**Background**

We are a small firm that builds conveyor lines to order. We need a shuttle car that runs on floor rails and carries one pallet at a time between fixed conveyors on both sides of its aisle. Each order is for a single customer, who uses one of two pallet sizes. We expect about 60 cars a year, each with its track. Our shop cuts, folds and welds steel, with some turning and milling. It cannot bore a large weldment, and its deburring drum takes nothing longer than 300 mm.

**Goals**

- Carry 1,200 kg on a 1,200 x 1,000 or 1,300 x 1,100 mm pallet, long side along the track, held under its outer runners.
- Travel at 1 m/s, serve stations spread over 3.5 m, and move 90 pallets an hour.
- Take and give pallets on either side, and stop within 5 mm of a station's line.
- Let people free the car and push it when the power is off.

**Constraints**

- The station conveyors face each other across an aisle of 1,870 mm. They carry pallets 555 mm above the floor at 12 m/min. No gap between car and station may exceed 50 mm.
- The track must fit in 6.75 m of floor length.
- The car must go onto its rails in one lift with a 600 kg hoist.
- Supply is 400 V, three phases, at most 2.4 kW. Electrical equipment on the car is IP54, for a dry, dusty hall.
- The end stops must hold the loaded car at 0.7 of its speed (FEM 1.001).
- The plant provides a fence with gate switches, and outside it an operator's panel with an emergency stop at standard height. Reset follows ISO 13849-1, and wiring follows EN 60204-1.

---

**1. The worst load stands at the deck's end**

The pallet weighs 11.8 kN. To bridge the aisle, the deck is 1,791 mm over its chains, which leaves about 40 mm to each station. The rails are 1,280 apart. As a pallet passes an end sprocket, 850 from the middle, its weight can hang 210 outside the rail: 11.8 x 0.21 = 2.5 kN m. The car's estimated 440 kg holds it down with 4.3 x 0.64 = 2.8 kN m. That margin is too thin for an off-centre load, so a claw reaches under the rail's head at each wheel, with a gap of 2.

A gauge of 1,700 would put rails under the deck's ends. But the housings and their sensors would then reach 850 + 60 + 42 = 952 from the middle, and the aisle gives 935.

One rail can carry 11.8 x 1,490 / 1,280 = 13.7 kN of pallet. With the deck 100 off the frame's middle, the worst wheel takes 58% of that and its share of the car: 9.0 kN.

**2. A height of 555 decides the wheel**

Rail top 80, wheel 160, gap 5, side beam 120, pad 12, strand 163 and 15 of chain add up to 555. A 200 wheel would lift the pallets to 595. At 4.5 kN in travel, the contact pressure on the rail's 26 mm flat is about 280 MPa. At a station, 9.0 kN gives 9,000 / (26 x 160) = 2.2 N/mm², where FEM 1.001 allows 5.0 before its factors, so plain C45 treads will do.

The deck bolts land 40 and 120 from the axle lines, so the 120 x 80 x 5 side beams see only about 15 MPa of bending.

**3. Two chains rather than rollers**

Rollers at 150 pitch would mean twelve driven rollers 1.35 m long. Two duplex 10B-2 chains, 1,160 apart, carry the outer runners and need one shaft. The price is that the pallet must span 1,160 unsupported.

Each strand is a pair of 4 mm plates, 163 high, at about 35 MPa over the rail with a pallet at its end. The chain's rollers run on HDPE ridges.

The side guides stand 1,350 apart and close to 1,230 in slots. A 1,200 pallet pushed against one guide still reaches 5 past the far chain's centre line.

**4. Chain pull**

Friction of 0.2 asks 2.4 kN. A 0.75 kW motor gives 5.1 N m; through 30.5:1, a 19:15 chain stage and 93% efficiency that is 183 N m at the cross shaft. On a 21-tooth sprocket (pitch radius 53.3) it pulls 3.4 kN. Even if one chain took it all, torsion in the 35 mm shaft, reckoned as 30 at its keyways, would be 35 MPa. The sprocket's overhang adds 3.44 x 61 = 210 N m of bending at the bearing, about 50 MPa. At 36 rpm the chains run 12 m/min.

Two wrap idlers a strand slide in slots, each pushed by a jack screw, to tension the chain.

**5. Axles true in a frame that nobody bores**

Each outer cheek is a loose 20 mm plate when its blind bearing seat is bored; it is welded in afterwards. On the inner cheek a self-aligning flange unit has a 100 spigot in a 102 eye, so it shifts 1 each way to meet the axle before its bolts are tightened. The outer bearing carries 9.0 x 71 / 117 = 5.5 kN, so it is a spherical roller bearing.

A one-piece drive axle could not enter two blind seats. It is made in halves, joined by a keyed sleeve.

**6. One driven axle**

The loaded car weighs about 1,640 kg. A ramp of 0.5 m/s² takes 820 N, and rolling some 240 N. The 1.5 kW motor gives 10.1 x 11.853 x 0.96 / 0.08 = 1,437 N at 1 m/s. The driven wheels carry about 7.4 kN, so ramp and rolling ask a grip of 1,060 / 7,400 = 0.14, where dry steel on steel gives about 0.2; driving all four wheels would add a second drive for nothing. A worm gearbox would resist pushing. The helical one turns backwards, and the brake has a hand lever.

**7. Only the far rail steers**

Flanged wheels would need both rails parallel within the flanges' play. Instead, two pairs of rollers grip the far rail's head, on eccentric pins that set their play. None of the wheels has a flange.

**8. Three lines of defence at the track's end**

- A flag 1,080 ahead of the buffer slows the car. From 1 to 0.25 m/s takes 938, after 50 to respond.
- A final limit 80 ahead closes the brake: 25 to respond and about 45 to stop.
- Two buffers take 0.4 kJ each. The car brings 0.5 x 1,640 x 0.7² = 0.40 kJ to the pair.

At a buffer's end force of 42 kN, the ribbed S355 post has 199 MPa just above the rail. The rail's own end is the weak spot: by estimate it then reaches its yield. Before release each post needs an anchored foot of its own, or the buffer's curve must show that rail, weld and clips bear the force at 0.20 kJ.

**9. Drive and controls share one bay**

The offset deck frees the left end for the travel motor and the control box. A trailing cable would flex at every trip, so a four-pole conductor rail and a sprung collector bring the 400 V. But the shoes run open to dust, and if the single one for earth lifts, a fault can leave the frame live. Before release, a flexing cable in a drag chain must replace rail and collector; its room beside the near rail and its life in bends are still to be worked out. The model still has the conductor rail and collector. A barcode tape on the far rail gives the position.

Motor, brake, encoder and far-side sensor cables cross in a tray under the bay. Long runs on the frame and the conveyor motor's cables lie in clips, clear of the chains. The photocells' leads run up to 1,030 along the deck, beside a chain, so four clips hold them to its strand. All enter the box through its floor.

Three stops and both final limits open a safety relay, which removes torque and closes the brakes. Reset comes only from the panel outside the fence.

**Making, at 60 a year**

- Plates and sheets: laser and press brake, with no dedicated tools. Small pieces are tumbled; exposed edges of longer ones are chamfered on a mill or filed.
- Beams, guide angles and side-guide brackets: sawn from stock sections.
- Wheels, axles, strand sprockets and pins: turned, with keyways and teeth milled or broached.
- Frame, strands and posts: MAG welded, then painted with seats and threads masked.
- Bought: gear motors, bearings, chains, rails, buffers, conductor rail, the motor chain's sprockets, and the electrics except one interface board.

**Assembly and service**

1. Weld and paint the frame. Raise each wheel set from below and push it outward into its seat.
2. Slide the gear motor and coupling onto the far half axle, then fit the near half. Align, then tighten the flange units.
3. Build both strands on the bench; join them with the angles; fit the cross shaft and the conveyor's gear motor; thread the chains.
4. Fit the guide rollers and the control box, bolt on the deck, and add side guides, sensors and the drive cover. Set the guides to the customer's pallet.
5. Anchor the track, lower the car, then fit claws, collector and track sensors.

The travel motor's cowl has 133 to come off for brake and encoder. To remove the whole gear motor, the deck, the control box, the cable tray, the near half axle and the coupling must come off first.

**Check against the brief**

- 1,200 kg, both pallets: met by calculation; load test to follow. The guides are set to the customer's pallet in assembly.
- 1 m/s: met, 1,437 N against 820 + 240. Station spread: met, 4.04 m between final limits.
- 90 pallets an hour: met, 2 x 7.4 s transfer + 2 x 5.5 s travel = 26 s of the 40, before handshakes.
- Pallets on either side: met, the chains run both ways. Stopping within 5 mm: to be tested.
- Pushing by hand: lever provided; effort to be tested.
- Aisle, height and chain speed: met, with 40 mm gaps, 555 mm and 12 m/min.
- Floor length: met, 6.12 m over the posts.
- 600 kg lift: met by estimate. Car and track come to 670 kg, some 230 of it track; the car is to be weighed.
- Supply: met at 400 V. Both drives at once would draw about 2.9 kW, so the controller never runs them together. Travel then draws the most, about 1.5 / 0.8 + 0.12 = 2.0 kW.
- IP54: missed at the current collector, whose shoes run open. Motors, sensors, stop boxes and braking resistor are ordered to it or better, and the box is built for it, with its seal to be tested.
- End stops: buffers and posts meet 0.7 of speed; the rail's end isn't shown to. A buffer driven to its end force may bend the rail's end.
- Reset standard: designed in; to be verified at commissioning.
- Wiring standard: missed at the collector, where the earth runs through a single shoe with nothing to monitor it, and at the main switch, whose handle is about 0.4 m up instead of 0.6 to 1.9: a disconnector at that height must be added to the track's supply. The rest is to be verified at commissioning.

Two more points stay open. The brake's 1,185 N can skid the empty car, whose driven wheels carry about 2.4 kN; a weaker brake needs an earlier final limit, so both must be reckoned together before release. The car's own stops sit below 0.6 m, so the plant's panel carries the one at standard height; the buyer has yet to say whether that is enough.

design.py (build123d, millimetres) builds the pieces and their assembly, and ends with product, the parts list, where each made piece names the folder of its shop programs. Its other words: bodies: what moves as one, the first standing still; joins: how the copies of a body hold; joints: a tree, each at 0 in the pose drawn; stops: copies that meet at the end of a range; couples: gears, screws, belts and cables; cables: drawn only; order: each copy with the way it comes from, and how far; show: about six seconds of the product at work; stands: false if it is held, hung or bolted down; mounted: what a wall, door or bench holds; carries: the load of its use; yearly: how many are made in a year; spec: the ratings, loads, sizes and flows of such a product; drives: what moves each axis; tools: tool points with their payload. Part 1 of 4:

FILE: design.py
"""Rail-guided pallet shuttle with a two-strand chain deck, on its 6 m track."""
import math
from collections import defaultdict

from build123d import *


# ---- Track. Rail: GB/T 11264, 12 kg/m
GAUGE, TRACK_L = 1280, 6000
RAIL_H, RAIL_FOOT, RAIL_HEAD, RAIL_WEB, RAIL_EDGE = 69.85, 69.85, 38.1, 7.54, 6
FOOT_W, FOOT_L, FOOT_T, FOOT_PITCH, FEET = 70, 300, 10, 440, 14
ANCHOR_SPAN, ANCHOR_HOLE = 235, 14
CLIP_Y, CLIP_W, CLIP_H, CLIP_TOE, CLIP_HEEL, CLIP_STEP = 47, 36, 16, 21, 19, 11.5
HEEL_W, CLIP_RELIEF = 6, 1  # the clip bears on heel and toe only, so that its bolt squeezes the rail
WEB_TOP, HEAD_EDGE = 50, 54  # the head's underside
RAIL_TOP = FOOT_T + RAIL_H
POST_W, POST_D, POST_H, POST_T, POST_RIB_T, POST_CUT = 100, 60, 225, 20, 15, 35  # a plate on the rail's end and two ribs, S355: 199 MPa in their section at the buffer's end force
BUFFER_D, BUFFER_L, BUFFER_Z, BUFFER_STUD = 80, 80, 190, 35
FLAG_L, FLAG_REACH, FLAG_T = 150, 50, 5  # a limit flag stays under its sensor through the buffer's stroke
SLOW_LEAD = 1080  # ahead of the buffer: from 1 to 0.25 m/s at 0.5 m/s2 takes 938, and 50 to respond
FLAG_LEAD = 80  # the final limit: from 0.25 m/s the brake takes 25 to close and 47 to stop the loaded car
LIVE_FROM, LIVE_TO, FEED_L, TAPE_Z = -2960, 1800, 70, 42  # conductor rail, its end feed, and code tape
LIVE_Y, LIVE_T, LIVE_Z, LIVE_H, POLE_PITCH, POLE_W = 22, 12, 56, 40, 10, 4
HOOD_WALL, HOOD_GRIP, HOOD_ROOM = 2, 20, 8  # the end cap: its wall, its lap over the conductor rail, and room for the bars to grow

# ---- Frame
CAR_X = -680
FRAME_L, FRAME_Z, BEAM_H, SIDE_W, END_W, BEAM_WALL, BEAM_R = 1672, 245, 120, 80, 60, 5, 10  # tubes EN 10219
CAP_T = 4
FRAME_TOP = FRAME_Z + BEAM_H
BAY_X = FRAME_L / 2 - END_W  # the end beams' inner faces
WHEELBASE, WHEEL_D, WHEEL_W = 1320, 160, 46
AXLE_Z = RAIL_TOP + WHEEL_D / 2
CHEEK_L, CHEEK_Z, CHEEK_H, CHEEK_T, END_PLATE_T = 210, 95, 250, 20, 12
HOUSING_X = (WHEELBASE + CHEEK_L) / 2
INNER_Y, OUTER_Y = (GAUGE - SIDE_W) / 2 - CHEEK_T, (GAUGE + SIDE_W) / 2 + CHEEK_T
STRIKE_W, STRIKE_T = 70, 55  # leaves 73.5 for the buffer's stroke before the guide rollers reach the post
TRAVEL = TRACK_L / 2 - BUFFER_L - HOUSING_X - STRIKE_T  # each way from the middle
PAD_L, PAD_W, PAD_T, DECK_HOLE = 120, 50, 12, 16  # the holes leave room to square the deck on the frame
STUD_HOLE = {5: 7, 6: 8, 8: 10}  # clears a weld stud's flange

# ---- Running gear, in the housings and under the covered bay
AXLE_D, SEAT_D, JOURNAL_D, SHOULDER_D = 40, 35, 25.01, 31  # journal: 25 k5
WHEEL_SEAT = SEAT_D + 0.05  # the wheels are pressed on: 35 H7/s6
SHAFT_PLAY = 0.05  # ground off axles and cross shaft, for hubs and flange bearings to slide on
PRESS_BORE, LIP_BORE = 39.98, 35  # 40 N7, for an outer ring that turns
B22205, B6203, B3203 = (25, 52, 18, 31.3), (17, 40, 12, 24.4), (17, 40, 17.5, 24.4)  # bore, outside, width, inner ring
# Nothing is bored on the welded frame. Each axle lies in self-aligning bearings: one in the outer cheek's seat, and a flange unit that is set to the axle before its bolts are tightened.
SEATED, UNIT_FLOAT = 15, 1  # how deep the outer bearing sits; how far a flange unit can be shifted each way
AXLE_TIP = (GAUGE + SIDE_W) / 2 + SEATED
SEAT_FROM, SEAT_TO = 26, AXLE_TIP - (GAUGE - WHEEL_W) / 2  # from the tip
HALF_AXLE_L, IDLER_AXLE_L, AXLE_SLOT = 685, 172, 44
WHEEL_HOLES, WHEEL_HOLE_D, WHEEL_HOLE_R = 6, 24, 52
COUPLING_D, COUPLING_L, COUPLING_KEY_Y, GEAR_KEY_Y = 63, 120, 35, 410
KEYS = {"wheel": (10, 8, 40), "coupling": (12, 8, 40), "gearbox": (12, 8, 80), "sprocket": (10, 8, 28), "stage": (10, 8, 40)}  # DIN 6885 A
KEY_DEPTH, KEY_RISE = 5, 3.3  # in the shaft, in the hub
UCFC208 = dict(side=145, flange=9, pilot=(100, 10), hub=92, bolts=120 / math.sqrt(2), hole=14, high=26, middle=11, bore=40, seat=80, start=-8, ring=49.2, rim=51.8, grubs=33.2)
UCF207 = dict(side=117, flange=16, pilot=None, hub=90, bolts=92, hole=14, high=34, middle=19, bore=35, seat=72, start=2, ring=42.9, rim=46.1, grubs=37.9)
GRUB_ANGLES = (-60, 60)
CLIP_GROOVE = {17: (16.2, 1.1), 35: (33, 1.6), 40: (42.5, 1.85)}  # DIN 471 and 472: diameter, width

# ---- Guide rollers on the far rail, and a claw under the rail's head at each wheel
GUIDE_L, GUIDE_D, GUIDE_H, GUIDE_T, GUIDE_BOLT_Y, GUIDE_BOLT_Z, GUSSET_T = 200, 60, 40, 10, 24, 27, 8
ROLLER_D, ROLLER_H, ROLLER_LIP, ROLLER_X = 52, 20, 2, 34
ROLLER_Y = (RAIL_HEAD + ROLLER_D) / 2
ECCENTRIC, STEM_D, STEM_L, STEM_HOLE = 1.5, 12, 26, 12.2  # turning the pin sets the roller's play at the rail
COLLAR_D, COLLAR_H, COLLAR_FLATS, NECK_D, NECK_H, PEG_L = 28, 12, 24, 20, 6, 15.5
CLAW_T, CLAW_GAP, CLAW_TOE, CLAW_THROAT, CLAW_BACK, CLAW_LOW, CLAW_HIGH = 12, 2, 9, 25, 55, 46, 140  # toe, throat and back from the rail's middle

# ---- Chain deck. Chains: ISO 606 10B-2
PITCH, CHAIN_ROLLER, CHAIN_PLATE, CHAIN_INSIDE, CHAIN_LINK, CHAIN_ROWS = 15.875, 10.16, 14.73, 9.65, 13.28, 16.59
DECK_X, STRAND_SPAN, CHAIN_TOP = 100, 1160, 555
STRAND_L, STRAND_Z, STRAND_TOP, STRAND_T = 1600, FRAME_TOP + PAD_T, 540, 4
GAP, PLATE_T = 50, 5  # the drive plates' gap, which passes a connecting link that stands 22.2 off the chain's middle, and their thickness
INSIDE = GAP / 2 + PLATE_T  # from a chain's middle to the strand plates
FOOT_FLANGE, FOOT_BOLT = 50, 30
IDLER_TEETH, DRIVE_TEETH, MOTOR_TEETH, SHAFT_TEETH = 15, 21, 15, 19
TIP_D = {15: 83, 19: 103.5, 21: 113.5}
TOOTH_W, TOOTH_TAPER, TAPER_H, ROW_RELIEF = 9, 1.5, 5, 25  # shrouds of 58, 78.5 and 88.5, where ISO 606 allows 58.6, 79 and 89.2
SPROCKET_W = CHAIN_ROWS + TOOTH_W
PIN_COLLAR, SPACER_D = 23, 16
PIN_PLAY = 0.5  # wrap idlers slide between the drive plates, and heads go into the strand, with 0.34 over the paint
PIN_L = GAP - PIN_PLAY  # of idler pins and spacers
NOSE_Y, NOSE_R, LOW_Y, LOW_Z, LOW_R, SPACER_Z, HEAD_BACK = 850, 30, 778, 431, 32, 490, 740
STRIP_L, STRIP_W, STRIP_T, RIDGE_W, STRIP_SINK, BAR_T = 1580, 2 * INSIDE - 0.5, 12, 8.5, 9, 10
STRIP_TOP = STRAND_TOP - 0.5
STRIP_SCREWS = [(x, y) for y in range(-660, 661, 220) for x in (-23, 23)]
RETURN_Y, RETURN_L, RETURN_W, RETURN_T, RETURN_RAMP = 530, 400, 58, 8, 60  # each return run slides on a strip that carries it over the deck pad
SHELF_Y, SHELF_L, SHELF_T, SHELF_HOLES, RETURN_SCREWS = 460, 220, 4, 180, 44  # the strip's shelf is bolted under the foot plate's flange
DRIVE_Y, DRIVE_Z, DRIVE_W, DRIVE_LOW, DRIVE_HIGH = -110, 160, 400, 95, 420
WRAP_Y, WRAP_TRAVEL, SIGHT_DROP, SIGHT_L = 90, 24, 50, 70  # the wrap idlers slide in slots; under each the inner plate has a second slot, to see the chain by
SLIDE_L, SLIDE_H, SLIDE_T, SLIDE_PLAY, SLIDE_HOLE = 62, 34, 5, 0.5, 23.3  # a fork between the drive plates takes both ends of a wrap idler's pin
BRIDGE_Y, BRIDGE_T, JACK_Y, JACK_H, JACK_L = 56, 10, 170, 24, 55  # one jack screw pushes the fork's bridge, from the open end of the drive plates
BRIDGE_W = GAP - 2 * (SLIDE_T + SLIDE_PLAY)
GUIDE_SCREW_D, GUIDE_SCREW_L, GUIDE_SLOT = 10, 10, 10.2  # the pin is clamped on the inner plate only: in the outer one a shoulder screw slides
CORNER_Y, CORNER_Z = 160, 120
SHAFT_D, SHAFT_L, SHAFT_SLOT, BEARING_PAD, BEARING_PAD_T = 35, STRAND_SPAN + 36, 40, 124, 12
TIE_H, TIE_W, TIE_T, TIE_LOW, TIE_HIGH, TIE_BOLTS, TIE_BOLT_X, TIE_FLANGE = 80, 45, 5, 135, 350, (35, 62), 57, 50
TIE_X = GAP / 2 + 2 * PLATE_T  # where the angles begin, from a chain's middle
TIE_L = STRAND_SPAN - 2 * TIE_X
STAGE_X, STAGE_LINKS, STRAND_LINKS = 110, 34, 264
MOTOR_X, MOTOR_FOOT, MOTOR_BOLTS_X, MOTOR_BOLTS_Z, SLOT_Z, SLOT_L = 305, 90, (169, 299), 110, 52.5, 28
MOTOR_Y = DRIVE_Y - DRIVE_W / 2 + MOTOR_FOOT
LIFTER_L, LIFTER_H, LIFTER_W, LIFTER_HOLE, LIFTER_SCREWS, LIFTER_SCREW_Y = 260, 52, 55, 32, 190, 31  # two screws draw the gear motor up its slots to tension its chain
FENCE_X, FENCE_Z, FENCE_T, FENCE_H, FENCE_FLANGE, FENCE_LIP = 95, 537, 4, 48, 45, 14  # wide open, for a 1300 x 1100 pallet (CP7)
FENCE_SET = 60  # slots in the brackets close the guides to 1230, for a 1200 pallet (ISO 6780), which then keeps 21 on each chain
FENCE_STRAIGHT, FLARE_L, FLARE_ANGLE, FLARE_NOTCH, FENCE_BOLT = 710, 85, 15, 8, 29
SPLICE_L, SPLICE_EDGES = 38, (4, 32)  # a plate under the flange bridges each flare's notch
BRACKET_Y, BRACKET_W, BRACKET_L, BRACKET_H, BRACKET_T, BRACKET_STUDS, BRACKET_DROP = (-620, 0, 620), 70, 110, 70, 8, 40, 28  # angle bar 110 x 70 x 8

# ---- Gear motors: diameter over the fins, housing, whole length, where the terminal box starts and its width, brake
RED_MOTOR = dict(d=156, body=235, long=335, box=135, wide=92, brake=103)
BLUE_MOTOR = dict(d=174, body=235, long=352, box=100, wide=116, brake=103)
RED_GEARS, BLUE_GEARS = (7, 38, 6.8, 38.2), (14, 48, 17.5, 60.5)  # pitch radii from rotor to output
BLUE_X, BLUE_Z, BLUE_Y, BLUE_W = 45, 114, 390, 140  # its rotor from the axle, its flange, its case's width
RELEASE_AT, YOKE_W, YOKE_T, YOKE_BOSS = 260, 16, 4, 70  # the travel brake's hand release, from the motor's flange and axis
LEVER_FROM, LEVER_GRIP, LEVER_TO, LEVER_SLOT = 58, 100, 140, (44, 12)  # its lever stands through cowl and drive cover, and swings 10 degrees
TORQUE_X, TORQUE_Z, TORQUE_Y, BUSH_L, TAB_T = -755, 200, 452, 24, 15

# ---- Electrics, in the covered bay and on faces turned away
BOX_W, BOX_Y, BOX_L, BOX_Z, BOX_H, SHEET_T = 210, -330, 470, 216, 162, 2  # its far end leaves 133 to draw the travel motor's cowl off brake and encoder
BOX_X = -BAY_X + BOX_W / 2
BOX_STUDS = [(y, z) for y in (-480, -150) for z in (275, 335)]
RIM_W, RIM_T, RIM_DROP, GASKET_W, GASKET_T = 16, 4, 2, 12, 3  # the lid comes down on the walls, and squeezes its gasket by a third
LID_EDGE = 10
LID_SLACK, LOOP_W = 60, 26  # each lead to the lid lies in a loop, so that the lid can be stood on the bay beam while the box is wired or served
LID_SCREWS = (BOX_W - 2 * LID_EDGE, (BOX_L - 2 * LID_EDGE) / 3, 2, 4)  # pitches and counts
PANEL_X, PANEL_HOLE, ANTENNA_Y, GLAND_HOLE = -732, 22.3, -295, 16.2  # holes for operators of 22, EN 60947-5-1
PANEL = {"Stop button": -520, "Switch handle": -462}
FLOOR_GLANDS = {**{name: (-752, y) for name, y in {"earth": -533, "supply": -503, "left limit": -420, "right limit": -390, "stop": -360, "reader": -313, "resistor": -262, "encoder": -232, "motor": -202}.items()},
                **{name: (-582, y) for name, y in {"cells": -385, "right slow": -355, "left slow": -325, "brake": -295, "red brake": -265, "red motor": -148}.items()}}
FAN_W, FAN_T, FAN_BORE, FAN_SCREWS, FILTER_W, FILTER_T = 80, 25, 76, 71.5, 88, 10
INLET_Y, OUTLET_Y, FILTER_Z = -490, -160, 310  # both in the wall toward the car's middle
DIN_X, DIN_L = -665, 430  # mounting rail EN 60715, 35 x 7.5
DEVICES = {"Terminal row": (24, 62, 45, 4, 0), "Circuit breaker": (54, 85, 70, 3, 2), "Contactor": (45, 77, 86, 4, 8), "Power supply": (32, 90, 100, 3, 3),  # width, length, height, poles, gap before it
           "Safety relay": (22.5, 99, 100, 3, 3), "Controller": (70, 90, 75, 10, 3), "Travel inverter": (72, 142, 120, 8, 12), "Transfer inverter": (68, 128, 120, 8, 12)}
DEVICE_Y = {name: BOX_Y - DIN_L / 2 + sum(size[0] + size[4] for size in list(DEVICES.values())[:k + 1]) - DEVICES[name][0] / 2 for k, name in enumerate(DEVICES)}
DIN_STUDS = [DEVICE_Y[name] - (DEVICES[name][0] + DEVICES[name][4]) / 2 for name in ("Contactor", "Transfer inverter")]
BOARD_L, BOARD_W, BOARD_T, BOARD_Y, BOARD_Z, STANDOFF_L = 170, 80, 1.6, -325, 322, 10
BOARD_HOLES = [(x, y) for x in (-80, 80) for y in (-34, 34)] + [(-30, 0), (30, 0)]
BOARD_PLUGS = {"Fan": -395, "Power supply": -380, "Safety relay": -360, "Controller": -313, "Travel inverter": -262}  # along the board's upper edge; no two are alike, so no lead fits a neighbour's header
PLUG_Z = BOARD_Z + 28
COVER_FROM, COVER_TO, COVER_X, COVER_W, COVER_LIP, COVER_SCREWS, COVER_SCREW_X = -8, 390, -826, 256, 14, (20, 191, 362), -815
TRAY_X, TRAY_Y, TRAY_Z, TRAY_L, TRAY_W, TRAY_LIP, TRAY_FLANGE, TRAY_STUD_X, TRAY_STUDS = -796, 15, 97, 230, 90, 18, 34, -816, 180
LANE_PITCH = 12
LANES = {name: TRAY_X + 8 + k * LANE_PITCH for k, name in enumerate(("stop", "reader", "encoder", "motor", "right slow", "left slow", "brake"))}  # side by side in the tray
SENSOR_W, SENSOR_T, SENSOR_H, SENSOR_REACH, SENSOR_OFF, SENSOR_STUDS, SENSOR_D = 30, 3, 60, 42, 26, (28, 48), 18
LIMIT_X, SLOW_X, LIMIT_Z, CELL_Y, CELL_Z = (-748, 572), (-665, 665), 80, (-745, -560, 0, 560, 745), 480  #: overhang and place at each end, load in the middle
COLLECTOR_X, COLLECTOR_ARM, COLLECTOR_L, COLLECTOR_SCREWS = -572, 100, 70, 22  # on its arm the head floats 12 each way, in height and sideways
READER_X, READER_Z, READER_SCREWS = -720, 50, 36
STOP_X, STOP_Z, STOP_W, STOP_T, STOP_SCREWS, STOP_REACH, STOP_STUDS = (-620, 500), 300, 68, 4, (54, 40), 52, 48  # on the far side, one near each corner
RESISTOR_Y, RESISTOR_L, JUNCTION_Y, JUNCTION_Z, JUNCTION_L, EAR = -380, 165, -300, 465, 160, 12

LEAD_IN = 0.5
EDGE_BREAK = 0.3  # on the cut edges of sheet pieces that a hand or a cable meets: small pieces are tumbled, long ones chamfered before their coat
UP = (Align.CENTER, Align.CENTER, Align.MIN)
DOWN = (Align.CENTER, Align.CENTER, Align.MAX)
X, Y, Z = Vector(1, 0, 0), Vector(0, 1, 0), Vector(0, 0, 1)
THREAD_PITCH = {3: 0.5, 4: 0.7, 5: 0.8, 6: 1, 8: 1.25, 10: 1.5, 12: 1.75, 16: 2}
CLEAR = {3: 3.2, 4: 4.5, 5: 5.5, 6: 6.6, 8: 9, 10: 11, 12: 13.5, 16: 17.5}


# ================================================================ chain geometry
def pitch_radius(teeth):
    return PITCH / 2 / math.sin(math.pi / teeth)


def chain_runs(wheels):
    """For wheels (y, z, teeth, 1 anticlockwise or -1): each one's wrap (from, through) and the straight run that leaves it."""
    headings, runs = [], []
    for (ay, az, an, aw), (by, bz, bn, bw) in zip(wheels, wheels[1:] + wheels[:1]):
        apart, offset = math.hypot(by - ay, bz - az), bw * pitch_radius(bn) - aw * pitch_radius(an)
        headings.append(math.atan2(bz - az, by - ay) - math.asin(offset / apart))
        runs.append(math.sqrt(apart**2 - offset**2))
    return [(headings[k - 1] - w * math.pi / 2, (w * (headings[k] - headings[k - 1])) % math.tau, headings[k], runs[k]) for k, (_, _, _, w) in enumerate(wheels)]


def chain_links(wheels):
    return sum(wheel[2] * wrap / math.tau + run / PITCH for wheel, (_, wrap, _, run) in zip(wheels, chain_runs(wheels)))


def taken_up(wheels_at, links, low, high):
    """The setting between low and high at which a chain of so many links is taut."""
    for _ in range(50):
        middle = (low + high) / 2
        low, high = (middle, high) if (chain_links(wheels_at(middle)) - links) * (chain_links(wheels_at(low)) - links) > 0 else (low, middle)
    return low


def chain_pins(wheels):
    """Where the pins lie, one of them plumb under the first wheel; and the angle of a tooth gap on each wheel."""
    runs, pins, gaps = chain_runs(wheels), [], []
    along = (((-math.pi / 2 - runs[0][0]) % math.tau) * wheels[0][2] / math.tau) % 1
    for (y, z, teeth, way), (start, wrap, heading, run) in zip(wheels, runs):
        rim = lambda angle: Vector(y + pitch_radius(teeth) * math.cos(angle), z + pitch_radius(teeth) * math.sin(angle))
        gaps.append(start + way * along * math.tau / teeth)
        while along < teeth * wrap / math.tau:
            pins.append(rim(start + way * along * math.tau / teeth))
            along += 1
        along -= teeth * wrap / math.tau
        while along < run / PITCH:
            pins.append(rim(start + way * wrap) + Vector(math.cos(heading), math.sin(heading)) * along * PITCH)
            along += 1
        along -= run / PITCH
    return pins, gaps


NOSE_Z = CHAIN_TOP - CHAIN_PLATE / 2 - pitch_radius(IDLER_TEETH)
WRAP_Z = LOW_Z - 2 * pitch_radius(IDLER_TEETH)


def strand_wheels(wrap):
    idlers = [(DRIVE_Y + wrap, WRAP_Z, -1), (LOW_Y, LOW_Z, 1), (NOSE_Y, NOSE_Z, 1), (-NOSE_Y, NOSE_Z, 1), (-LOW_Y, LOW_Z, 1), (DRIVE_Y - wrap, WRAP_Z, -1)]
    return [(DRIVE_Y, DRIVE_Z, DRIVE_TEETH, 1)] + [(y, z, IDLER_TEETH, way) for y, z, way in idlers]


def stage_wheels(motor_z):
    return [(DRIVE_Y, DRIVE_Z, SHAFT_TEETH, 1), (MOTOR_Y, motor_z, MOTOR_TEETH, 1)]


WRAP_SET = taken_up(strand_wheels, STRAND_LINKS, WRAP_Y - WRAP_TRAVEL / 2, WRAP_Y + WRAP_TRAVEL / 2)
MOTOR_Z = taken_up(stage_wheels, STAGE_LINKS, TIE_LOW + TIE_H, TIE_HIGH - TIE_H)


# ================================================================ sketches that several pieces use
def folded(points, thick, radius=None):
    """Section of a sheet whose right-hand face runs through the points, with its bends rounded."""
    radius, points = radius or thick, [Vector(p) for p in points]
    ways = [(b - a).normalized() for a, b in zip(points, points[1:])]
    lefts = [Z.cross(w) for w in [ways[0], *ways, ways[-1]]]
    other = [p + (a + b) * (thick / (1 + a.dot(b))) for p, a, b in zip(points, lefts, lefts[1:])]
    with BuildSketch(mode=Mode.PRIVATE) as section:
        Polygon(*points, *other[::-1], align=None)
        for k, (a, b) in enumerate(zip(ways, ways[1:]), 1):
            outside, inside = (points[k], other[k]) if a.cross(b).Z > 0 else (other[k], points[k])
            fillet(section.vertices().sort_by_distance(inside)[0], radius)
            fillet(section.vertices().sort_by_distance(outside)[0], radius + thick)
    return section.sketch


def angle_section(leg, upright, thick):
    """A folded angle: its outer corner at the origin, its legs along +x and +y."""
    return folded([(0, upright), (0, 0), (leg, 0)], thick)


def half_section(points):
    """What a turned piece is revolved from: (diameter, z)."""
    with BuildSketch(Plane.XZ, mode=Mode.PRIVATE) as section:
        Polygon(*[(d / 2, z) for d, z in points], align=None)
    return section.sketch


def chamfered(d, half, edge):
    """A round face from +half to -half with both its edges broken; edge is negative in a bore."""
    return [(d - 2 * edge, half), (d, half - abs(edge)), (d, abs(edge) - half), (d - 2 * edge, -half)]


def clip_groove(size, start):
    """Corners of a circlip's groove, from start toward +z."""
    groove, wide = CLIP_GROOVE[size]
    mouth = size + math.copysign(1, size - groove)
    return [(mouth, start), (groove, start), (groove, start + wide), (mouth, start + wide)]


def keyed_bore(bore, key):
    with BuildSketch(mode=Mode.PRIVATE) as hole:
        Circle(bore / 2)
        Rectangle(bore / 2 + KEY_RISE, key, align=(Align.MIN, Align.CENTER))
    return hole.sketch


def tooth_gap(teeth):
    """ISO 606 tooth gap about +x: radii of seat and flank, the seat's end, the flank's centre, and the tip."""
    seat, flank, pitch = 0.505 * CHAIN_ROLLER, 0.12 * CHAIN_ROLLER * (teeth + 2), pitch_radius(teeth)
    way = Vector(-1, 0).rotate(Axis.Z, 45 / teeth - 70)
    end, centre, rim = Vector(pitch, 0) + way * seat, Vector(pitch, 0) + way * (seat + flank), TIP_D[teeth] / 2 + 0.3
    turn = math.atan2(centre.Y, centre.X) - math.acos((centre.length**2 + rim**2 - flank**2) / (2 * centre.length * rim))
    return seat, flank, end, centre, Vector(rim * math.cos(turn), rim * math.sin(turn))


def tooth_gaps(teeth):
    seat, flank, end, _, tip = tooth_gap(teeth)
    with BuildSketch(mode=Mode.PRIVATE) as gap:
        with BuildLine():
            ThreePointArc(end, (pitch_radius(teeth) - seat, 0), (end.X, -end.Y))
            RadiusArc(tip, end, flank)
            RadiusArc((end.X, -end.Y), (tip.X, -tip.Y), flank)
            Polyline(tip, (tip.X + 2, tip.Y), (tip.X + 2, -tip.Y), (tip.X, -tip.Y))
        make_face()
    with BuildSketch(mode=Mode.PRIVATE) as gaps:
        with PolarLocations(0, teeth):
            add(gap.sketch)
    return gaps.sketch


def tooth_row(teeth, z):
    tip, root = TIP_D[teeth], TIP_D[teeth] - 2 * TAPER_H
    return [(root, z - TOOTH_W / 2), (tip, z - TOOTH_W / 2 + TOOTH_TAPER), (tip, z + TOOTH_W / 2 - TOOTH_TAPER), (root, z + TOOTH_W / 2)]


def duplex_rim(teeth):
    waist, half = TIP_D[teeth] - ROW_RELIEF, (CHAIN_ROWS - TOOTH_W) / 2
    return [*tooth_row(teeth, -CHAIN_ROWS / 2), (waist, -half), (waist, half), *tooth_row(teeth, CHAIN_ROWS / 2)]


# ================================================================ track
def make_rail():
    foot, head, web = RAIL_FOOT / 2, RAIL_HEAD / 2, RAIL_WEB / 2
    with BuildPart() as rail:
        with BuildSketch(Plane.YZ) as section:
            Polygon((0, 0), (foot, 0), (foot, RAIL_EDGE), (CLIP_Y - CLIP_TOE, RAIL_EDGE), (web, 12), (web, WEB_TOP), (head, HEAD_EDGE), (head, RAIL_H), (0, RAIL_H), align=None)
            mirror(about=Plane.YZ)
            fillet(section.vertices().group_by(Axis.Y)[-1], 6)
            fillet([v for v in section.vertices() if abs(abs(v.X) - web) < 0.01], 4)
        extrude(amount=TRACK_L / 2, both=True)
    return rail.part


def make_rail_foot():
    with BuildPart() as foot:
        with BuildSketch():
            RectangleRounded(FOOT_W, FOOT_L, 3)
            with GridLocations(0, ANCHOR_SPAN, 1, 2):
                Circle(ANCHOR_HOLE / 2, mode=Mode.SUBTRACT)
        extrude(amount=FOOT_T)
        with GridLocations(0, 2 * CLIP_Y, 1, 2):
            Hole(8 / 2)  # M8
    return foot.part


def make_rail_clip():
    heel = CLIP_HEEL - HEEL_W
    with BuildPart() as clip:
        with BuildSketch(Plane.YZ):
            Polygon((-CLIP_STEP, CLIP_RELIEF), (heel, CLIP_RELIEF), (heel, 0), (CLIP_HEEL, 0), (CLIP_HEEL, CLIP_H), (-CLIP_TOE, CLIP_H), (-CLIP_TOE, RAIL_EDGE), (-CLIP_STEP, RAIL_EDGE), align=None)
        extrude(amount=CLIP_W / 2, both=True)
        Hole(CLEAR[8] / 2)
    return clip.part


def make_buffer_post():
    with BuildPart() as post:
        with BuildSketch():
            Rectangle(POST_W, POST_H, align=(Align.CENTER, Align.MIN))
        extrude(amount=POST_T)
        with Locations((0, BUFFER_Z - FOOT_T)):
            Hole(CLEAR[16] / 2)
    return post.part


def make_post_rib():
    deep = POST_D - POST_T
    with BuildPart() as rib:
        with BuildSketch():
            Polygon((0, 0), (deep, 0), (deep, POST_H - POST_CUT), (deep - POST_CUT, POST_H), (0, POST_H), align=None)
        extrude(amount=POST_RIB_T)
    return rib.part


def make_buffer():
    with BuildPart() as buffer:
        Cylinder(BUFFER_D / 2, BUFFER_L, align=UP)
        fillet(buffer.edges().sort_by(Axis.Z)[-1], 8)
        Cylinder(16 / 2, BUFFER_STUD, align=DOWN)
    return buffer.part


FEET_X = [FOOT_PITCH * (k - (FEET - 1) / 2) for k in range(FEET)]
FLAG_BOLTS, SLOW_BOLTS = {-1: FEET_X[:1], 1: FEET_X[-2:]}, {-1: FEET_X[2:4], 1: FEET_X[-4:-2]}


def make_flag(bolts, trips, end):
    """About its first bolt: a strip on the rail clips, and the tongue that the sensor sees from x = trips on."""
    first, span = bolts[0], bolts[-1] - bolts[0]
    with BuildPart() as flag:
        with BuildSketch() as outline:
            with Locations((span / 2, 0)):
                Rectangle(span + CLIP_W, CLIP_W)
            with Locations((trips + end * FLAG_L / 2 - first, -CLIP_W / 2)):
                Rectangle(FLAG_L, FLAG_REACH + CLIP_W / 2, align=(Align.CENTER, Align.MIN))
            fillet(outline.vertices(), 3)
            with Locations(*[(x - first, 0) for x in bolts]):
                Circle(CLEAR[8] / 2, mode=Mode.SUBTRACT)
        extrude(amount=FLAG_T)
    return flag.part


def make_left_flag():
    return make_flag(FLAG_BOLTS[-1], LIMIT_X[0] - TRAVEL + FLAG_LEAD, -1)


def make_right_flag():
    return make_flag(FLAG_BOLTS[1], LIMIT_X[1] + TRAVEL - FLAG_LEAD, 1)


def make_slow_flag():
    """Its tongue lies midway between its bolts, so that it serves at both ends."""
    return make_flag(SLOW_BOLTS[1], SLOW_X[1] + TRAVEL - SLOW_LEAD, 1)


def make_conductor_rail():
    with BuildPart() as rail:
        with BuildSketch(Plane.YZ):
            Rectangle(LIVE_T, LIVE_H, align=(Align.MIN, Align.CENTER))
            with Locations((LIVE_T, 0)), GridLocations(0, POLE_PITCH, 1, 4):
                Rectangle(7, POLE_W, align=(Align.MAX, Align.CENTER), mode=Mode.SUBTRACT)
        extrude(amount=LIVE_TO - LIVE_FROM)
        with Locations((LIVE_TO - LIVE_FROM, 0)):  # end feed with the track's supply terminals
            Box(FEED_L, LIVE_T, LIVE_H, align=(Align.MIN, Align.MIN, Align.CENTER))
    return rail.part


def make_conductor_cap():
    """Pushed over the conductor rail's free end, up to a shoulder."""
    with BuildPart() as cap:
        with Locations((HOOD_GRIP, LIVE_T / 2)):
            Box(HOOD_GRIP + HOOD_ROOM + HOOD_WALL, LIVE_T + 2 * HOOD_WALL, LIVE_H + 2 * HOOD_WALL, align=(Align.MAX, Align.CENTER, Align.CENTER))
            Box(HOOD_GRIP, LIVE_T, LIVE_H, align=(Align.MAX, Align.CENTER, Align.CENTER), mode=Mode.SUBTRACT)
            Box(HOOD_GRIP + HOOD_ROOM, LIVE_T - HOOD_WALL, LIVE_H - HOOD_WALL, align=(Align.MAX, Align.CENTER, Align.CENTER), mode=Mode.SUBTRACT)
    return cap.part


def make_conductor_bar():
    with BuildPart() as bar:
        Box(LIVE_TO - LIVE_FROM, 2, POLE_W, align=(Align.MIN, Align.MIN, Align.CENTER))
    return bar.part


def make_conductor_hanger():
    edge, low, high, face = RAIL_FOOT / 2, LIVE_Z - LIVE_H / 2, LIVE_Z + LIVE_H / 2, LIVE_Y + LIVE_T
    with BuildPart() as hanger:
        with BuildSketch(Plane.YZ):
            with Locations((edge - 8, FOOT_T - 2)):  # jaws on the rail's foot
                Rectangle(10, RAIL_EDGE + 4, align=Align.MIN)
                Rectangle(3, low - FOOT_T, align=Align.MIN)
            with Locations((edge, FOOT_T)):
                Rectangle(10, RAIL_EDGE, align=(Align.MAX, Align.MIN), mode=Mode.SUBTRACT)
            with Locations((LIVE_Y - 2, LIVE_Z)):  # jaws on the conductor rail
                Rectangle(LIVE_T + 3, LIVE_H + 4, align=(Align.MIN, Align.CENTER))
            Polygon((LIVE_Y, low), (face, low), (face, low + 0.8), (face + 1, low), (face + 1, high), (face, high - 0.8), (face, high), (LIVE_Y, high), align=None, mode=Mode.SUBTRACT)
        extrude(amount=12, both=True)
    return hanger.part


def make_code_tape():
    with BuildPart() as tape:
        Box(LIVE_TO - LIVE_FROM, 0.3, 28, align=(Align.MIN, Align.MIN, Align.CENTER))
    return tape.part


# ================================================================ frame
STRANDS = (DECK_X - STRAND_SPAN / 2, DECK_X + STRAND_SPAN / 2)
DECK_BOLTS = [x - INSIDE - FOOT_BOLT for x in STRANDS]
VENT_HOLE, END_VENT, END_L = 14, 6, GAUGE - SIDE_W


def tube_section(wide):
    with BuildSketch(Plane.YZ, mode=Mode.PRIVATE) as section:
        RectangleRounded(wide, BEAM_H, BEAM_R)
        RectangleRounded(wide - 2 * BEAM_WALL, BEAM_H - 2 * BEAM_WALL, BEAM_R - BEAM_WALL, mode=Mode.SUBTRACT)
    return section.sketch


def make_side_beam():
    with BuildPart() as beam:
        extrude(tube_section(SIDE_W), amount=FRAME_L / 2, both=True)
        with Locations(*[(x, 0, BEAM_H / 2) for x in DECK_BOLTS]):
            Hole(VENT_HOLE / 2, 2 * BEAM_WALL)  # vents the tube and clears the deck bolt
    return beam.part


def make_end_beam():
    with BuildPart() as beam:
        extrude(tube_section(END_W), amount=END_L / 2, both=True)
        with Locations(Plane.YX.offset(BEAM_H / 2)):
            Hole(END_VENT / 2, 2 * BEAM_WALL)  # vent
    return beam.part


COVER_HOLES = [(y, -BAY_X - END_W / 2 - COVER_SCREW_X, BEAM_H / 2) for y in COVER_SCREWS]


def make_bay_beam():
    with BuildPart() as beam:
        add(make_end_beam())
        with Locations(*COVER_HOLES):
            Hole(5 / 2, 2 * BEAM_WALL)  # M5, for the drive cover
    return beam.part


def make_beam_cap():
    with BuildPart() as cap:
        with BuildSketch():
            RectangleRounded(SIDE_W - CAP_T, BEAM_H - CAP_T, BEAM_R - CAP_T / 2)
        extrude(amount=CAP_T)
    return cap.part


def cheek_outline():
    """About the axle."""
    with BuildSketch(mode=Mode.PRIVATE) as outline:
        with Locations((0, CHEEK_Z - AXLE_Z)):
            RectangleRounded(CHEEK_L, CHEEK_H, 3, align=(Align.CENTER, Align.MIN))
    return outline.sketch


SEAT_DEPTH, SEAT_RELIEF = SEATED + 0.5, (44, 1)


def make_outer_cheek():
    with BuildPart() as cheek:
        extrude(cheek_outline(), amount=CHEEK_T)
        with Locations((0, 0, CHEEK_T)):  # blind seat H7 of the floating bearing, bored in the loose plate, 59 from the nearest seam
            CounterBoreHole(SEAT_RELIEF[0] / 2, B22205[1] / 2, SEAT_DEPTH, SEAT_DEPTH + SEAT_RELIEF[1])
        chamfer(cheek.faces().sort_by(Axis.Z)[-1].inner_wires()[0].edges(), 0.5)
    return cheek.part


def make_inner_cheek():
    with BuildPart() as cheek:
        extrude(cheek_outline(), amount=CHEEK_T)
        with BuildSketch():  # the axle comes up through the slot, and the flange unit's spigot stands free in the eye
            SlotCenterPoint((0, -CHEEK_H / 2), (0, 0), AXLE_SLOT)
            Circle(UCFC208["pilot"][0] / 2 + UNIT_FLOAT)
        extrude(amount=CHEEK_T, mode=Mode.SUBTRACT)
        with GridLocations(UCFC208["bolts"], UCFC208["bolts"], 2, 2):
            Hole(12 / 2)  # M12
    return cheek.part


def make_end_plate(guide=False):
    with BuildPart() as plate:
        with BuildSketch():
            Rectangle(SIDE_W, FRAME_Z - CHEEK_Z, align=(Align.CENTER, Align.MIN))
        extrude(amount=END_PLATE_T)
        if guide:
            with Locations((0, GUIDE_BOLT_Z)), GridLocations(2 * GUIDE_BOLT_Y, 0, 2, 1):
                Hole(12 / 2)  # M12
    return plate.part


def make_guide_end_plate():
    return make_end_plate(guide=True)


def make_strike_pad():
    with BuildPart() as pad:
        Box(STRIKE_W, STRIKE_W, STRIKE_T, align=UP)
    return pad.part


def make_deck_pad():
    with BuildPart() as pad:
        with BuildSketch():
            with Locations((FOOT_BOLT - FOOT_FLANGE - 2, 0)):
                RectangleRounded(PAD_L, PAD_W, 5, align=(Align.MIN, Align.CENTER))
        extrude(amount=PAD_T)
        Hole(12 / 2)  # M12
    return pad.part


def make_torque_tab():
    back = -BAY_X - TORQUE_X
    with BuildPart() as tab:
        with BuildSketch() as outline:
            Polygon((back, -20), (20, -20), (20, 90), (back + 15, 140), (back, 140), align=None)
            fillet(outline.vertices().filter_by_position(Axis.Y, -21, -19), 10)
        extrude(amount=TAB_T)
        Hole(12 / 2)  # M12
    return tab.part


# ================================================================ running gear
TREAD, WHEEL_BORE = chamfered(WHEEL_D, WHEEL_W / 2, 2), chamfered(SEAT_D, WHEEL_W / 2, -LEAD_IN)


def make_wheel():
    with BuildPart() as wheel:
        revolve(half_section(TREAD + WHEEL_BORE[::-1]), Axis.Z)
        extrude(keyed_bore(SEAT_D, KEYS["wheel"][0]), amount=WHEEL_W, both=True, mode=Mode.SUBTRACT)
        with PolarLocations(WHEEL_HOLE_R, WHEEL_HOLES, 180 / WHEEL_HOLES):
            Hole(WHEEL_HOLE_D / 2)
    return wheel.part


def axle_end(stock=0):
    """The turned end, from its tip at z = 0: journal, shoulder, wheel seat; stock: left a side for grinding."""
    journal, seat, step, lead = JOURNAL_D + 2 * stock, WHEEL_SEAT + 2 * stock, B22205[2], 1 + stock
    return [(journal - 2 * lead, 0), (journal, -lead), (journal, -step), (SHOULDER_D, -step), (SHOULDER_D, -SEAT_FROM),
            (seat - 2 * lead, -SEAT_FROM), (seat, -SEAT_FROM - lead), (seat, -SEAT_TO), (AXLE_D - SHAFT_PLAY, -SEAT_TO)]


WHEEL_KEY = (GAUGE / 2, SEAT_D, "wheel")  # keyways: from the car's middle, on a diameter, for a key
COUPLING_KEY, GEAR_KEY = (COUPLING_KEY_Y, AXLE_D, "coupling"), (GEAR_KEY_Y, AXLE_D, "gearbox")
AXLE_GROOVE = clip_groove(SEAT_D, WHEEL_W - SEAT_TO)
AXLES = {"Drive axle": (HALF_AXLE_L, [WHEEL_KEY, GEAR_KEY, COUPLING_KEY]), "Half axle": (HALF_AXLE_L, [WHEEL_KEY, COUPLING_KEY]), "Idler axle": (IDLER_AXLE_L, [WHEEL_KEY])}


def axle_tail(length):
    return [(AXLE_D - SHAFT_PLAY, 1 - length), (AXLE_D - SHAFT_PLAY - 2, -length)]


def make_axle(length, keyways):
    with BuildPart() as axle:
        revolve(half_section([(0, 0), *axle_end(), *axle_tail(length), (0, -length)]), Axis.Z)
        revolve(half_section(AXLE_GROOVE), Axis.Z, mode=Mode.SUBTRACT)
        for y, d, key in keyways:
            with BuildSketch(Plane((d / 2 - KEY_DEPTH, 0, y - AXLE_TIP), Z, X)):
                SlotOverall(KEYS[key][2], KEYS[key][0])
            extrude(amount=AXLE_D / 2, mode=Mode.SUBTRACT)
    return axle.part


def make_drive_axle():
    return make_axle(*AXLES["Drive axle"])


def make_half_axle():
    return make_axle(*AXLES["Half axle"])


def make_idler_axle():
    return make_axle(*AXLES["Idler axle"])


COUPLING_RIM, COUPLING_BORE = chamfered(COUPLING_D, COUPLING_L / 2, 1), chamfered(AXLE_D, COUPLING_L / 2, -1)


def make_coupling():
    with BuildPart() as coupling:
        revolve(half_section(COUPLING_RIM + COUPLING_BORE[::-1]), Axis.Z)
        extrude(keyed_bore(AXLE_D, KEYS["coupling"][0]), amount=COUPLING_L, both=True, mode=Mode.SUBTRACT)
        with Locations(Plane.YZ.offset(COUPLING_D / 2)), GridLocations(0, 2 * COUPLING_KEY_Y, 1, 2):
            Hole(8 / 2, COUPLING_D / 2)  # M8
    return coupling.part


def make_guide_angle():
    with BuildPart() as angle:
        with BuildSketch(Plane.YZ):
            Polygon((0, 0), (GUIDE_D, 0), (GUIDE_D, GUIDE_T), (GUIDE_T, GUIDE_T), (GUIDE_T, GUIDE_H), (0, GUIDE_H), align=None)
        extrude(amount=GUIDE_L / 2, both=True)
        with Locations((-ROLLER_Y, ROLLER_X), (ROLLER_Y, ROLLER_X)):
            Hole(STEM_HOLE / 2)
        with Locations(Plane.XZ), Locations((-GUIDE_BOLT_Y, GUIDE_BOLT_Z), (GUIDE_BOLT_Y, GUIDE_BOLT_Z)):
            Hole(CLEAR[12] / 2)
    return angle.part


def make_guide_gusset():
    reach, high = GUIDE_D - GUIDE_T, GUIDE_H - GUIDE_T
    with BuildPart() as gusset:
        with BuildSketch():
            Polygon((0, 0), (reach, 0), (reach, 6), (6, high), (0, high), align=None)
        extrude(amount=GUSSET_T)
    return gusset.part


def make_rail_claw():
    """x runs outward from the rail's middle; the toe follows the underside of the head."""
    toe = lambda x: FOOT_T + WEB_TOP + (HEAD_EDGE - WEB_TOP) * (2 * x - RAIL_WEB) / (RAIL_HEAD - RAIL_WEB) - CLAW_GAP
    with BuildPart() as claw:
        with BuildSketch() as outline:
            Polygon((-SIDE_W / 2, CHEEK_Z), (CLAW_THROAT, CHEEK_Z), (CLAW_THROAT, toe(CLAW_THROAT)), (CLAW_TOE, toe(CLAW_TOE)), (CLAW_TOE, CLAW_LOW), (CLAW_BACK, CLAW_LOW),
                    (CLAW_BACK, CLAW_HIGH), (-SIDE_W / 2, CLAW_HIGH), align=None)
            fillet(outline.vertices(), 3)
            with Locations((0, CHEEK_Z + GUIDE_BOLT_Z)), GridLocations(2 * GUIDE_BOLT_Y, 0, 2, 1):
                Circle(CLEAR[12] / 2, mode=Mode.SUBTRACT)
        extrude(amount=CLAW_T)
    return claw.part


def bearing_seat(half, shoulder):
    """Bore for a 40 mm bearing, from the face that it enters by to the back: lead-in, seat, lip."""
    return [*chamfered(PRESS_BORE, half, -LEAD_IN)[:2], (PRESS_BORE, shoulder), (LIP_BORE, shoulder), (LIP_BORE, -half)]


ROLLER_RIM, ROLLER_BORE = chamfered(ROLLER_D, ROLLER_H / 2, 1), bearing_seat(ROLLER_H / 2, ROLLER_LIP - ROLLER_H / 2)
ROLLER_GROOVE = clip_groove(40, ROLLER_LIP - ROLLER_H / 2 + B6203[2])


def make_guide_roller():
    with BuildPart() as roller:
        revolve(half_section(ROLLER_RIM + ROLLER_BORE[::-1]), Axis.Z)
        revolve(half_section(ROLLER_GROOVE), Axis.Z, mode=Mode.SUBTRACT)
    return roller.part


PEG_ROOT = -COLLAR_H - NECK_H
STEM = [(STEM_D - 2.4, STEM_L), (STEM_D, STEM_L - 1.2), (STEM_D, 0), (COLLAR_D, 0), (COLLAR_D, -COLLAR_H)]  # M12
PEG = [(B6203[0] - 2 * LEAD_IN, PEG_ROOT - PEG_L), (B6203[0], PEG_ROOT - PEG_L + LEAD_IN), (B6203[0], PEG_ROOT), (NECK_D, PEG_ROOT), (NECK_D, -COLLAR_H)]
PEG_GROOVE = clip_groove(17, PEG_ROOT - B6203[2] - CLIP_GROOVE[17][1])


def make_eccentric_pin():
    off_centre, peg_axis = Pos(ECCENTRIC, 0), Axis((ECCENTRIC, 0, 0), Z)
    with BuildPart() as pin:
        revolve(half_section([(0, STEM_L), *STEM, (0, -COLLAR_H)]), Axis.Z)
        Box(2 * COLLAR_D, COLLAR_FLATS, 2 * STEM_L, mode=Mode.INTERSECT)
        revolve(off_centre * half_section([(0, PEG_ROOT - PEG_L), *PEG, (0, -COLLAR_H)]), peg_axis)
        revolve(off_centre * half_section(PEG_GROOVE), peg_axis, mode=Mode.SUBTRACT)
    return pin.part


# ================================================================ strands: plates lie with y along x and the height along y
def head_screws():
    return [(end * LOW_Y, z) for end in (-1, 1) for z in (LOW_Z, SPACER_Z)]


def make_strand_plate():
    with BuildPart() as plate:
        with BuildSketch():
            with Locations((0, STRAND_Z)):
                RectangleRounded(STRAND_L, STRAND_TOP - STRAND_Z, 3, align=(Align.CENTER, Align.MIN))
            with Locations(*head_screws()):
                Circle(CLEAR[8] / 2, mode=Mode.SUBTRACT)
        extrude(amount=STRAND_T)
    return plate.part


def make_strand_foot_plate():
    with BuildPart() as plate:
        with BuildSketch(Plane((0, STRAND_Z, 0), Y, X)):
            add(angle_section(STRAND_TOP - STRAND_Z, FOOT_FLANGE, STRAND_T))
        extrude(amount=STRAND_L / 2, both=True)
        with Locations(*head_screws()):
            Hole(CLEAR[8] / 2)
        with Locations(Plane.XZ), Locations((-GAUGE / 2, FOOT_BOLT), (GAUGE / 2, FOOT_BOLT)):
            Hole(DECK_HOLE / 2)
        with Locations(Plane.XZ), Locations((-SHELF_Y, FOOT_BOLT), (SHELF_Y, FOOT_BOLT)), GridLocations(SHELF_HOLES, 0, 2, 1):
            Hole(CLEAR[8] / 2)
    return plate.part


def make_guide_bar():
    with BuildPart() as bar:
        Box(2 * HEAD_BACK, 2 * INSIDE, BAR_T, align=UP)
        with Locations(*[(y, x) for x, y in STRIP_SCREWS]):
            Hole(4 / 2)  # M4
    return bar.part


def strip_outline():
    """The chain's rollers run on the two ridges."""
    top = STRIP_T + CHAIN_TOP - (CHAIN_PLATE + CHAIN_ROLLER) / 2 - STRIP_TOP
    ridges = [(row * CHAIN_ROWS / 2 + side * RIDGE_W / 2, z) for row in (1, -1) for side, z in ((1, STRIP_T), (1, top), (-1, top), (-1, STRIP_T))]
    return [(-STRIP_W / 2, 0), (STRIP_W / 2, 0), (STRIP_W / 2, STRIP_T), *ridges, (-STRIP_W / 2, STRIP_T)]


def make_wear_strip():
    with BuildPart() as strip:
        with BuildSketch(Plane.YZ):
            Polygon(*strip_outline(), align=None)
        extrude(amount=STRIP_L / 2, both=True)
        with Locations(*[(y, x, STRIP_T) for x, y in STRIP_SCREWS]):
            CounterSinkHole(CLEAR[4] / 2, STRIP_SINK / 2, counter_sink_angle=90)
    return strip.part


def make_return_strip():
    """Ramped at both ends, as the chain runs both ways."""
    half, ramp = RETURN_L / 2, RETURN_T * math.tan(math.radians(RETURN_RAMP))
    with BuildPart() as strip:
        with BuildSketch(Plane.XZ):
            Polygon((-half, 0), (half, 0), (half - ramp, RETURN_T), (ramp - half, RETURN_T), align=None)
        extrude(amount=RETURN_W / 2, both=True)
        with Locations((SHELF_Y - RETURN_Y, 0, RETURN_T)), GridLocations(SHELF_HOLES, RETURN_SCREWS, 2, 2):
            CounterSinkHole(CLEAR[4] / 2, STRIP_SINK / 2, counter_sink_angle=90)
    return strip.part


def make_return_shelf():
    """About the chain's middle."""
    with BuildPart() as shelf:
        with BuildSketch():
            with Locations((RETURN_W / 2, 0)):
                RectangleRounded(RETURN_W / 2 + INSIDE + FOOT_FLANGE, SHELF_L, 4, align=(Align.MAX, Align.CENTER))
        extrude(amount=SHELF_T)
        with Locations((-INSIDE - FOOT_BOLT, 0)), GridLocations(0, SHELF_HOLES, 1, 2):
            Hole(CLEAR[8] / 2)
        with GridLocations(RETURN_SCREWS, SHELF_HOLES, 2, 2):
            Hole(4 / 2)  # M4
    return shelf.part

def make_head_plate():
    shelf, step = STRIP_TOP - STRIP_T, STRIP_L / 2 + 5
    nose, low = Vector(NOSE_Y, NOSE_Z), Vector(LOW_Y, LOW_Z)
    out = (nose - low).normalized().rotate(Axis.Z, -math.degrees(math.acos((LOW_R - NOSE_R) / (nose - low).length)))
    with BuildPart() as plate:
        with BuildSketch():
            with BuildLine():
                Polyline(nose + Y * NOSE_R, (step + 15, NOSE_Z + NOSE_R), (step, shelf), (HEAD_BACK, shelf), (HEAD_BACK, LOW_Z - LOW_R), low - Y * LOW_R)
                RadiusArc(low - Y * LOW_R, low + out * LOW_R, -LOW_R)
                Line(low + out * LOW_R, nose + out * NOSE_R)
                TangentArc(nose + out * NOSE_R, nose + Y * NOSE_R, tangent=Z.cross(out))
            make_face()
            with Locations(nose, low, (LOW_Y, SPACER_Z)):
                Circle(CLEAR[8] / 2, mode=Mode.SUBTRACT)
        extrude(amount=PLATE_T)
    return plate.part


SLEEVE_BORE, SLEEVE_L = 17.2, (GAP - B3203[2]) / 2
PIN_SHOULDER = PIN_L / 2 - SLEEVE_L - B3203[2]  # the play comes off the collar, so that the sprocket stays on the chain's middle
SPACER_RIM = chamfered(SPACER_D, PIN_L / 2, LEAD_IN)
PIN_RIM = [*chamfered(B3203[0], PIN_L / 2, LEAD_IN)[:2], (B3203[0], PIN_SHOULDER), (PIN_COLLAR, PIN_SHOULDER), *chamfered(PIN_COLLAR, PIN_L / 2, LEAD_IN)[2:]]
SLEEVE_RIM = chamfered(PIN_COLLAR, SLEEVE_L / 2, LEAD_IN)


def make_bored(rim, bore):
    with BuildPart() as turned_part:
        revolve(half_section([(0, rim[0][1]), *rim, (0, rim[-1][1])]), Axis.Z)
        Hole(bore / 2)
    return turned_part.part


def make_spacer():
    return make_bored(SPACER_RIM, 8)  # M8


def make_idler_pin():
    return make_bored(PIN_RIM, 8)  # M8


def make_idler_sleeve():
    return make_bored(SLEEVE_RIM, SLEEVE_BORE)


IDLER_BORE, IDLER_GROOVE = bearing_seat(SPROCKET_W / 2, -B3203[2] / 2), clip_groove(40, B3203[2] / 2)
DRIVE_BORE = chamfered(SHAFT_D, SPROCKET_W / 2, -LEAD_IN)


def make_idler_sprocket():
    with BuildPart() as sprocket:
        revolve(half_section(IDLER_BORE + duplex_rim(IDLER_TEETH)), Axis.Z)
        revolve(half_section(IDLER_GROOVE), Axis.Z, mode=Mode.SUBTRACT)
        extrude(tooth_gaps(IDLER_TEETH), amount=SPROCKET_W, both=True, mode=Mode.SUBTRACT)
    return sprocket.part


def make_drive_sprocket():
    with BuildPart() as sprocket:
        revolve(half_section(DRIVE_BORE + duplex_rim(DRIVE_TEETH)), Axis.Z)
        extrude(tooth_gaps(DRIVE_TEETH), amount=SPROCKET_W, both=True, mode=Mode.SUBTRACT)
        extrude(keyed_bore(SHAFT_D, KEYS["sprocket"][0]), amount=SPROCKET_W, both=True, mode=Mode.SUBTRACT)
        with Locations(Plane.YZ.offset(TIP_D[DRIVE_TEETH] / 2)):
            Hole(6 / 2, TIP_D[DRIVE_TEETH] / 2)  # M6, onto the key
    return sprocket.part


HUB_L, SHAFT_RIM = 40, chamfered(SHAFT_D - SHAFT_PLAY, SHAFT_L / 2, 0.4)
STAGE_KEY_X = STAGE_X + (HUB_L - SPROCKET_W) / 2 - STRAND_SPAN / 2
SHAFT_KEYS = [(-STRAND_SPAN / 2, "sprocket"), (STAGE_KEY_X, "stage"), (STRAND_SPAN / 2, "sprocket")]


def make_cross_shaft():
    with BuildPart() as shaft:
        revolve(half_section([(0, SHAFT_L / 2), *SHAFT_RIM, (0, -SHAFT_L / 2)]), Axis.Z)
        with BuildSketch(Plane((SHAFT_D / 2 - KEY_DEPTH, 0, 0), Z, X)):
            for x, key in SHAFT_KEYS:
                with Locations((x, 0)):
                    SlotOverall(KEYS[key][2], KEYS[key][0])
        extrude(amount=SHAFT_D / 2, mode=Mode.SUBTRACT)
    return shaft.part


def drive_plate_holes(slot):
    """About the drive's middle: tension slots of this width, and spacer screws."""
    with BuildSketch(mode=Mode.PRIVATE) as holes:
        with Locations((-WRAP_Y, WRAP_Z), (WRAP_Y, WRAP_Z)):
            SlotCenterToCenter(WRAP_TRAVEL, slot)
        with Locations((-CORNER_Y, CORNER_Z), (CORNER_Y, CORNER_Z)):
            Circle(CLEAR[8] / 2)
    return holes.sketch


def make_outer_drive_plate():
    with BuildPart() as plate:
        with BuildSketch():
            with Locations((0, DRIVE_LOW)):
                RectangleRounded(DRIVE_W + 2 * TIE_T, DRIVE_HIGH - DRIVE_LOW, 3, align=(Align.CENTER, Align.MIN))
            add(drive_plate_holes(GUIDE_SLOT), mode=Mode.SUBTRACT)
        extrude(amount=PLATE_T)
    return plate.part


TIE_BOLTS_Z = [z for up in TIE_BOLTS for z in (TIE_LOW + up, TIE_HIGH - up)]


def make_inner_drive_plate():
    half = DRIVE_W / 2
    with BuildPart() as plate:
        with BuildSketch(Plane.XZ.offset(-DRIVE_LOW)):
            add(folded([(-half, TIE_FLANGE), (-half, 0), (half, 0), (half, TIE_FLANGE)], PLATE_T))
        extrude(amount=DRIVE_LOW - TIE_HIGH - PLATE_T)
        with BuildSketch(), Locations((0, DRIVE_LOW)):  # the tongue that is welded into the strand
            Rectangle(DRIVE_W - 6 * PLATE_T, DRIVE_HIGH - DRIVE_LOW, align=(Align.CENTER, Align.MIN))
        extrude(amount=PLATE_T)
        with BuildSketch():
            add(drive_plate_holes(CLEAR[8]))
            with Locations((0, WRAP_Z - SIGHT_DROP)), GridLocations(2 * WRAP_Y, 0, 2, 1):
                SlotOverall(SIGHT_L, CLEAR[8])
            SlotCenterPoint((0, DRIVE_LOW), (0, DRIVE_Z), SHAFT_SLOT)
            with Locations((0, DRIVE_Z)), GridLocations(UCF207["bolts"], UCF207["bolts"], 2, 2):
                Circle(CLEAR[12] / 2)
        extrude(amount=PLATE_T, mode=Mode.SUBTRACT)
        with Locations(Plane.YZ), Locations(*[(z, TIE_BOLT_X - GAP / 2) for z in TIE_BOLTS_Z]):
            Hole(CLEAR[8] / 2)
    return plate.part


def make_bearing_pad():
    with BuildPart() as pad:
        with BuildSketch():
            RectangleRounded(BEARING_PAD, BEARING_PAD, 8)
            SlotCenterPoint((0, -BEARING_PAD / 2), (0, 0), SHAFT_SLOT, mode=Mode.SUBTRACT)
        extrude(amount=BEARING_PAD_T)
        with GridLocations(UCF207["bolts"], UCF207["bolts"], 2, 2):
            Hole(12 / 2)  # M12
    return pad.part


def make_tension_slide():
    """One leg of a fork, about the idler's pin."""
    with BuildPart() as slide:
        with BuildSketch():
            Circle(SLIDE_H / 2)
            Rectangle(SLIDE_L, SLIDE_H, align=(Align.MIN, Align.CENTER))
        extrude(amount=SLIDE_T)
        Hole(SLIDE_HOLE / 2)
    return slide.part


def make_slide_bridge():
    with BuildPart() as bridge:
        Box(BRIDGE_W, SLIDE_H, BRIDGE_T, align=UP)
    return bridge.part


def make_jack_block():
    with BuildPart() as block:
        Box(GAP, JACK_H, BRIDGE_T, align=UP)
        Hole(8 / 2)  # M8
    return block.part


LIFTER_X = sum(MOTOR_BOLTS_X) / 2


def make_tie_angle(motor_end=0):
    """Web in the x-y plane, flange along +z; motor_end: the end that has slots for the gearbox's feet."""
    with BuildPart() as angle:
        with BuildSketch(Plane.YZ):
            add(angle_section(TIE_H, TIE_W, TIE_T))
        extrude(amount=TIE_L / 2, both=True)
        with Locations(*[(end * (STRAND_SPAN / 2 - TIE_BOLT_X), y) for end in (-1, 1) for y in TIE_BOLTS]):
            Hole(CLEAR[8] / 2)
        if motor_end:
            with BuildSketch(), Locations(*[(motor_end * (STRAND_SPAN / 2 - x), SLOT_Z) for x in MOTOR_BOLTS_X]):
                SlotOverall(SLOT_L, CLEAR[10], rotation=90)
            extrude(amount=TIE_T, mode=Mode.SUBTRACT)
        if motor_end > 0:
            with Locations(Plane.XZ), Locations((STRAND_SPAN / 2 - LIFTER_X, LIFTER_SCREW_Y)), GridLocations(LIFTER_SCREWS, 0, 2, 1):
                Hole(CLEAR[6] / 2)
    return angle.part


def make_upper_motor_angle():
    return make_tie_angle(motor_end=1)


def make_lower_motor_angle():
    return make_tie_angle(motor_end=-1)


def make_motor_lifter():
    with BuildPart() as lifter:
        with BuildSketch(Plane.YZ):
            add(angle_section(LIFTER_H, LIFTER_W, TIE_T))
        extrude(amount=LIFTER_L / 2, both=True)
        with Locations(*[(x - LIFTER_X, LIFTER_HOLE) for x in MOTOR_BOLTS_X]):
            Hole(CLEAR[10] / 2)
        with Locations(Plane.XZ), Locations((0, LIFTER_SCREW_Y - TIE_T)), GridLocations(LIFTER_SCREWS, 0, 2, 1):
            Hole(CLEAR[6] / 2)
    return lifter.part


def make_side_guide():
    """Its guiding face at x = 0; the flange and the lip are notched where the ends flare out."""
    section = folded([(FENCE_LIP, FENCE_H + FENCE_LIP), (0, FENCE_H), (0, 0), (FENCE_FLANGE, 0)], FENCE_T)
    hinge = Axis((2 * FENCE_T, FENCE_STRAIGHT, 0), -Z)
    with BuildSketch(Plane.XZ.offset(-FENCE_STRAIGHT)) as neck:
        with Locations((0, 3 * FENCE_T)):
            Rectangle(FENCE_T, FENCE_H - 5 * FENCE_T, align=Align.MIN)
    with BuildPart() as guide:
        extrude(Plane.XZ * section, amount=FENCE_STRAIGHT - FLARE_NOTCH, dir=Y)
        extrude(neck.sketch, amount=FLARE_NOTCH, dir=-Y)
        revolve(neck.sketch, hinge, FLARE_ANGLE)
        outward = Y.rotate(Axis.Z, -FLARE_ANGLE)
        extrude(neck.sketch.rotate(hinge, FLARE_ANGLE), amount=FLARE_NOTCH, dir=outward)
        extrude((Plane.XZ.offset(-FENCE_STRAIGHT - FLARE_NOTCH) * section).rotate(hinge, FLARE_ANGLE), amount=FLARE_L, dir=outward)
        mirror(about=Plane.XZ)
        with Locations(*[(FENCE_BOLT, y, FENCE_T) for y in BRACKET_Y]):
            Hole(CLEAR[8] / 2, FENCE_T)
    return guide.part


def make_flare_plate():
    """About the axis of the flare's bend."""
    half = FLARE_ANGLE / 2
    mitres = [Vector(edge / math.cos(math.radians(half)), 0) for edge in SPLICE_EDGES]
    ends = [Vector(edge, SPLICE_L).rotate(Axis.Z, -half) for edge in SPLICE_EDGES]
    with BuildPart() as plate:
        with BuildSketch():
            Polygon(*mitres, *ends[::-1], align=None)
            mirror(about=Plane.XZ)
        extrude(amount=FENCE_T)
    return plate.part


BRACKET_BOLT = FENCE_X + FENCE_BOLT - INSIDE - STRAND_T
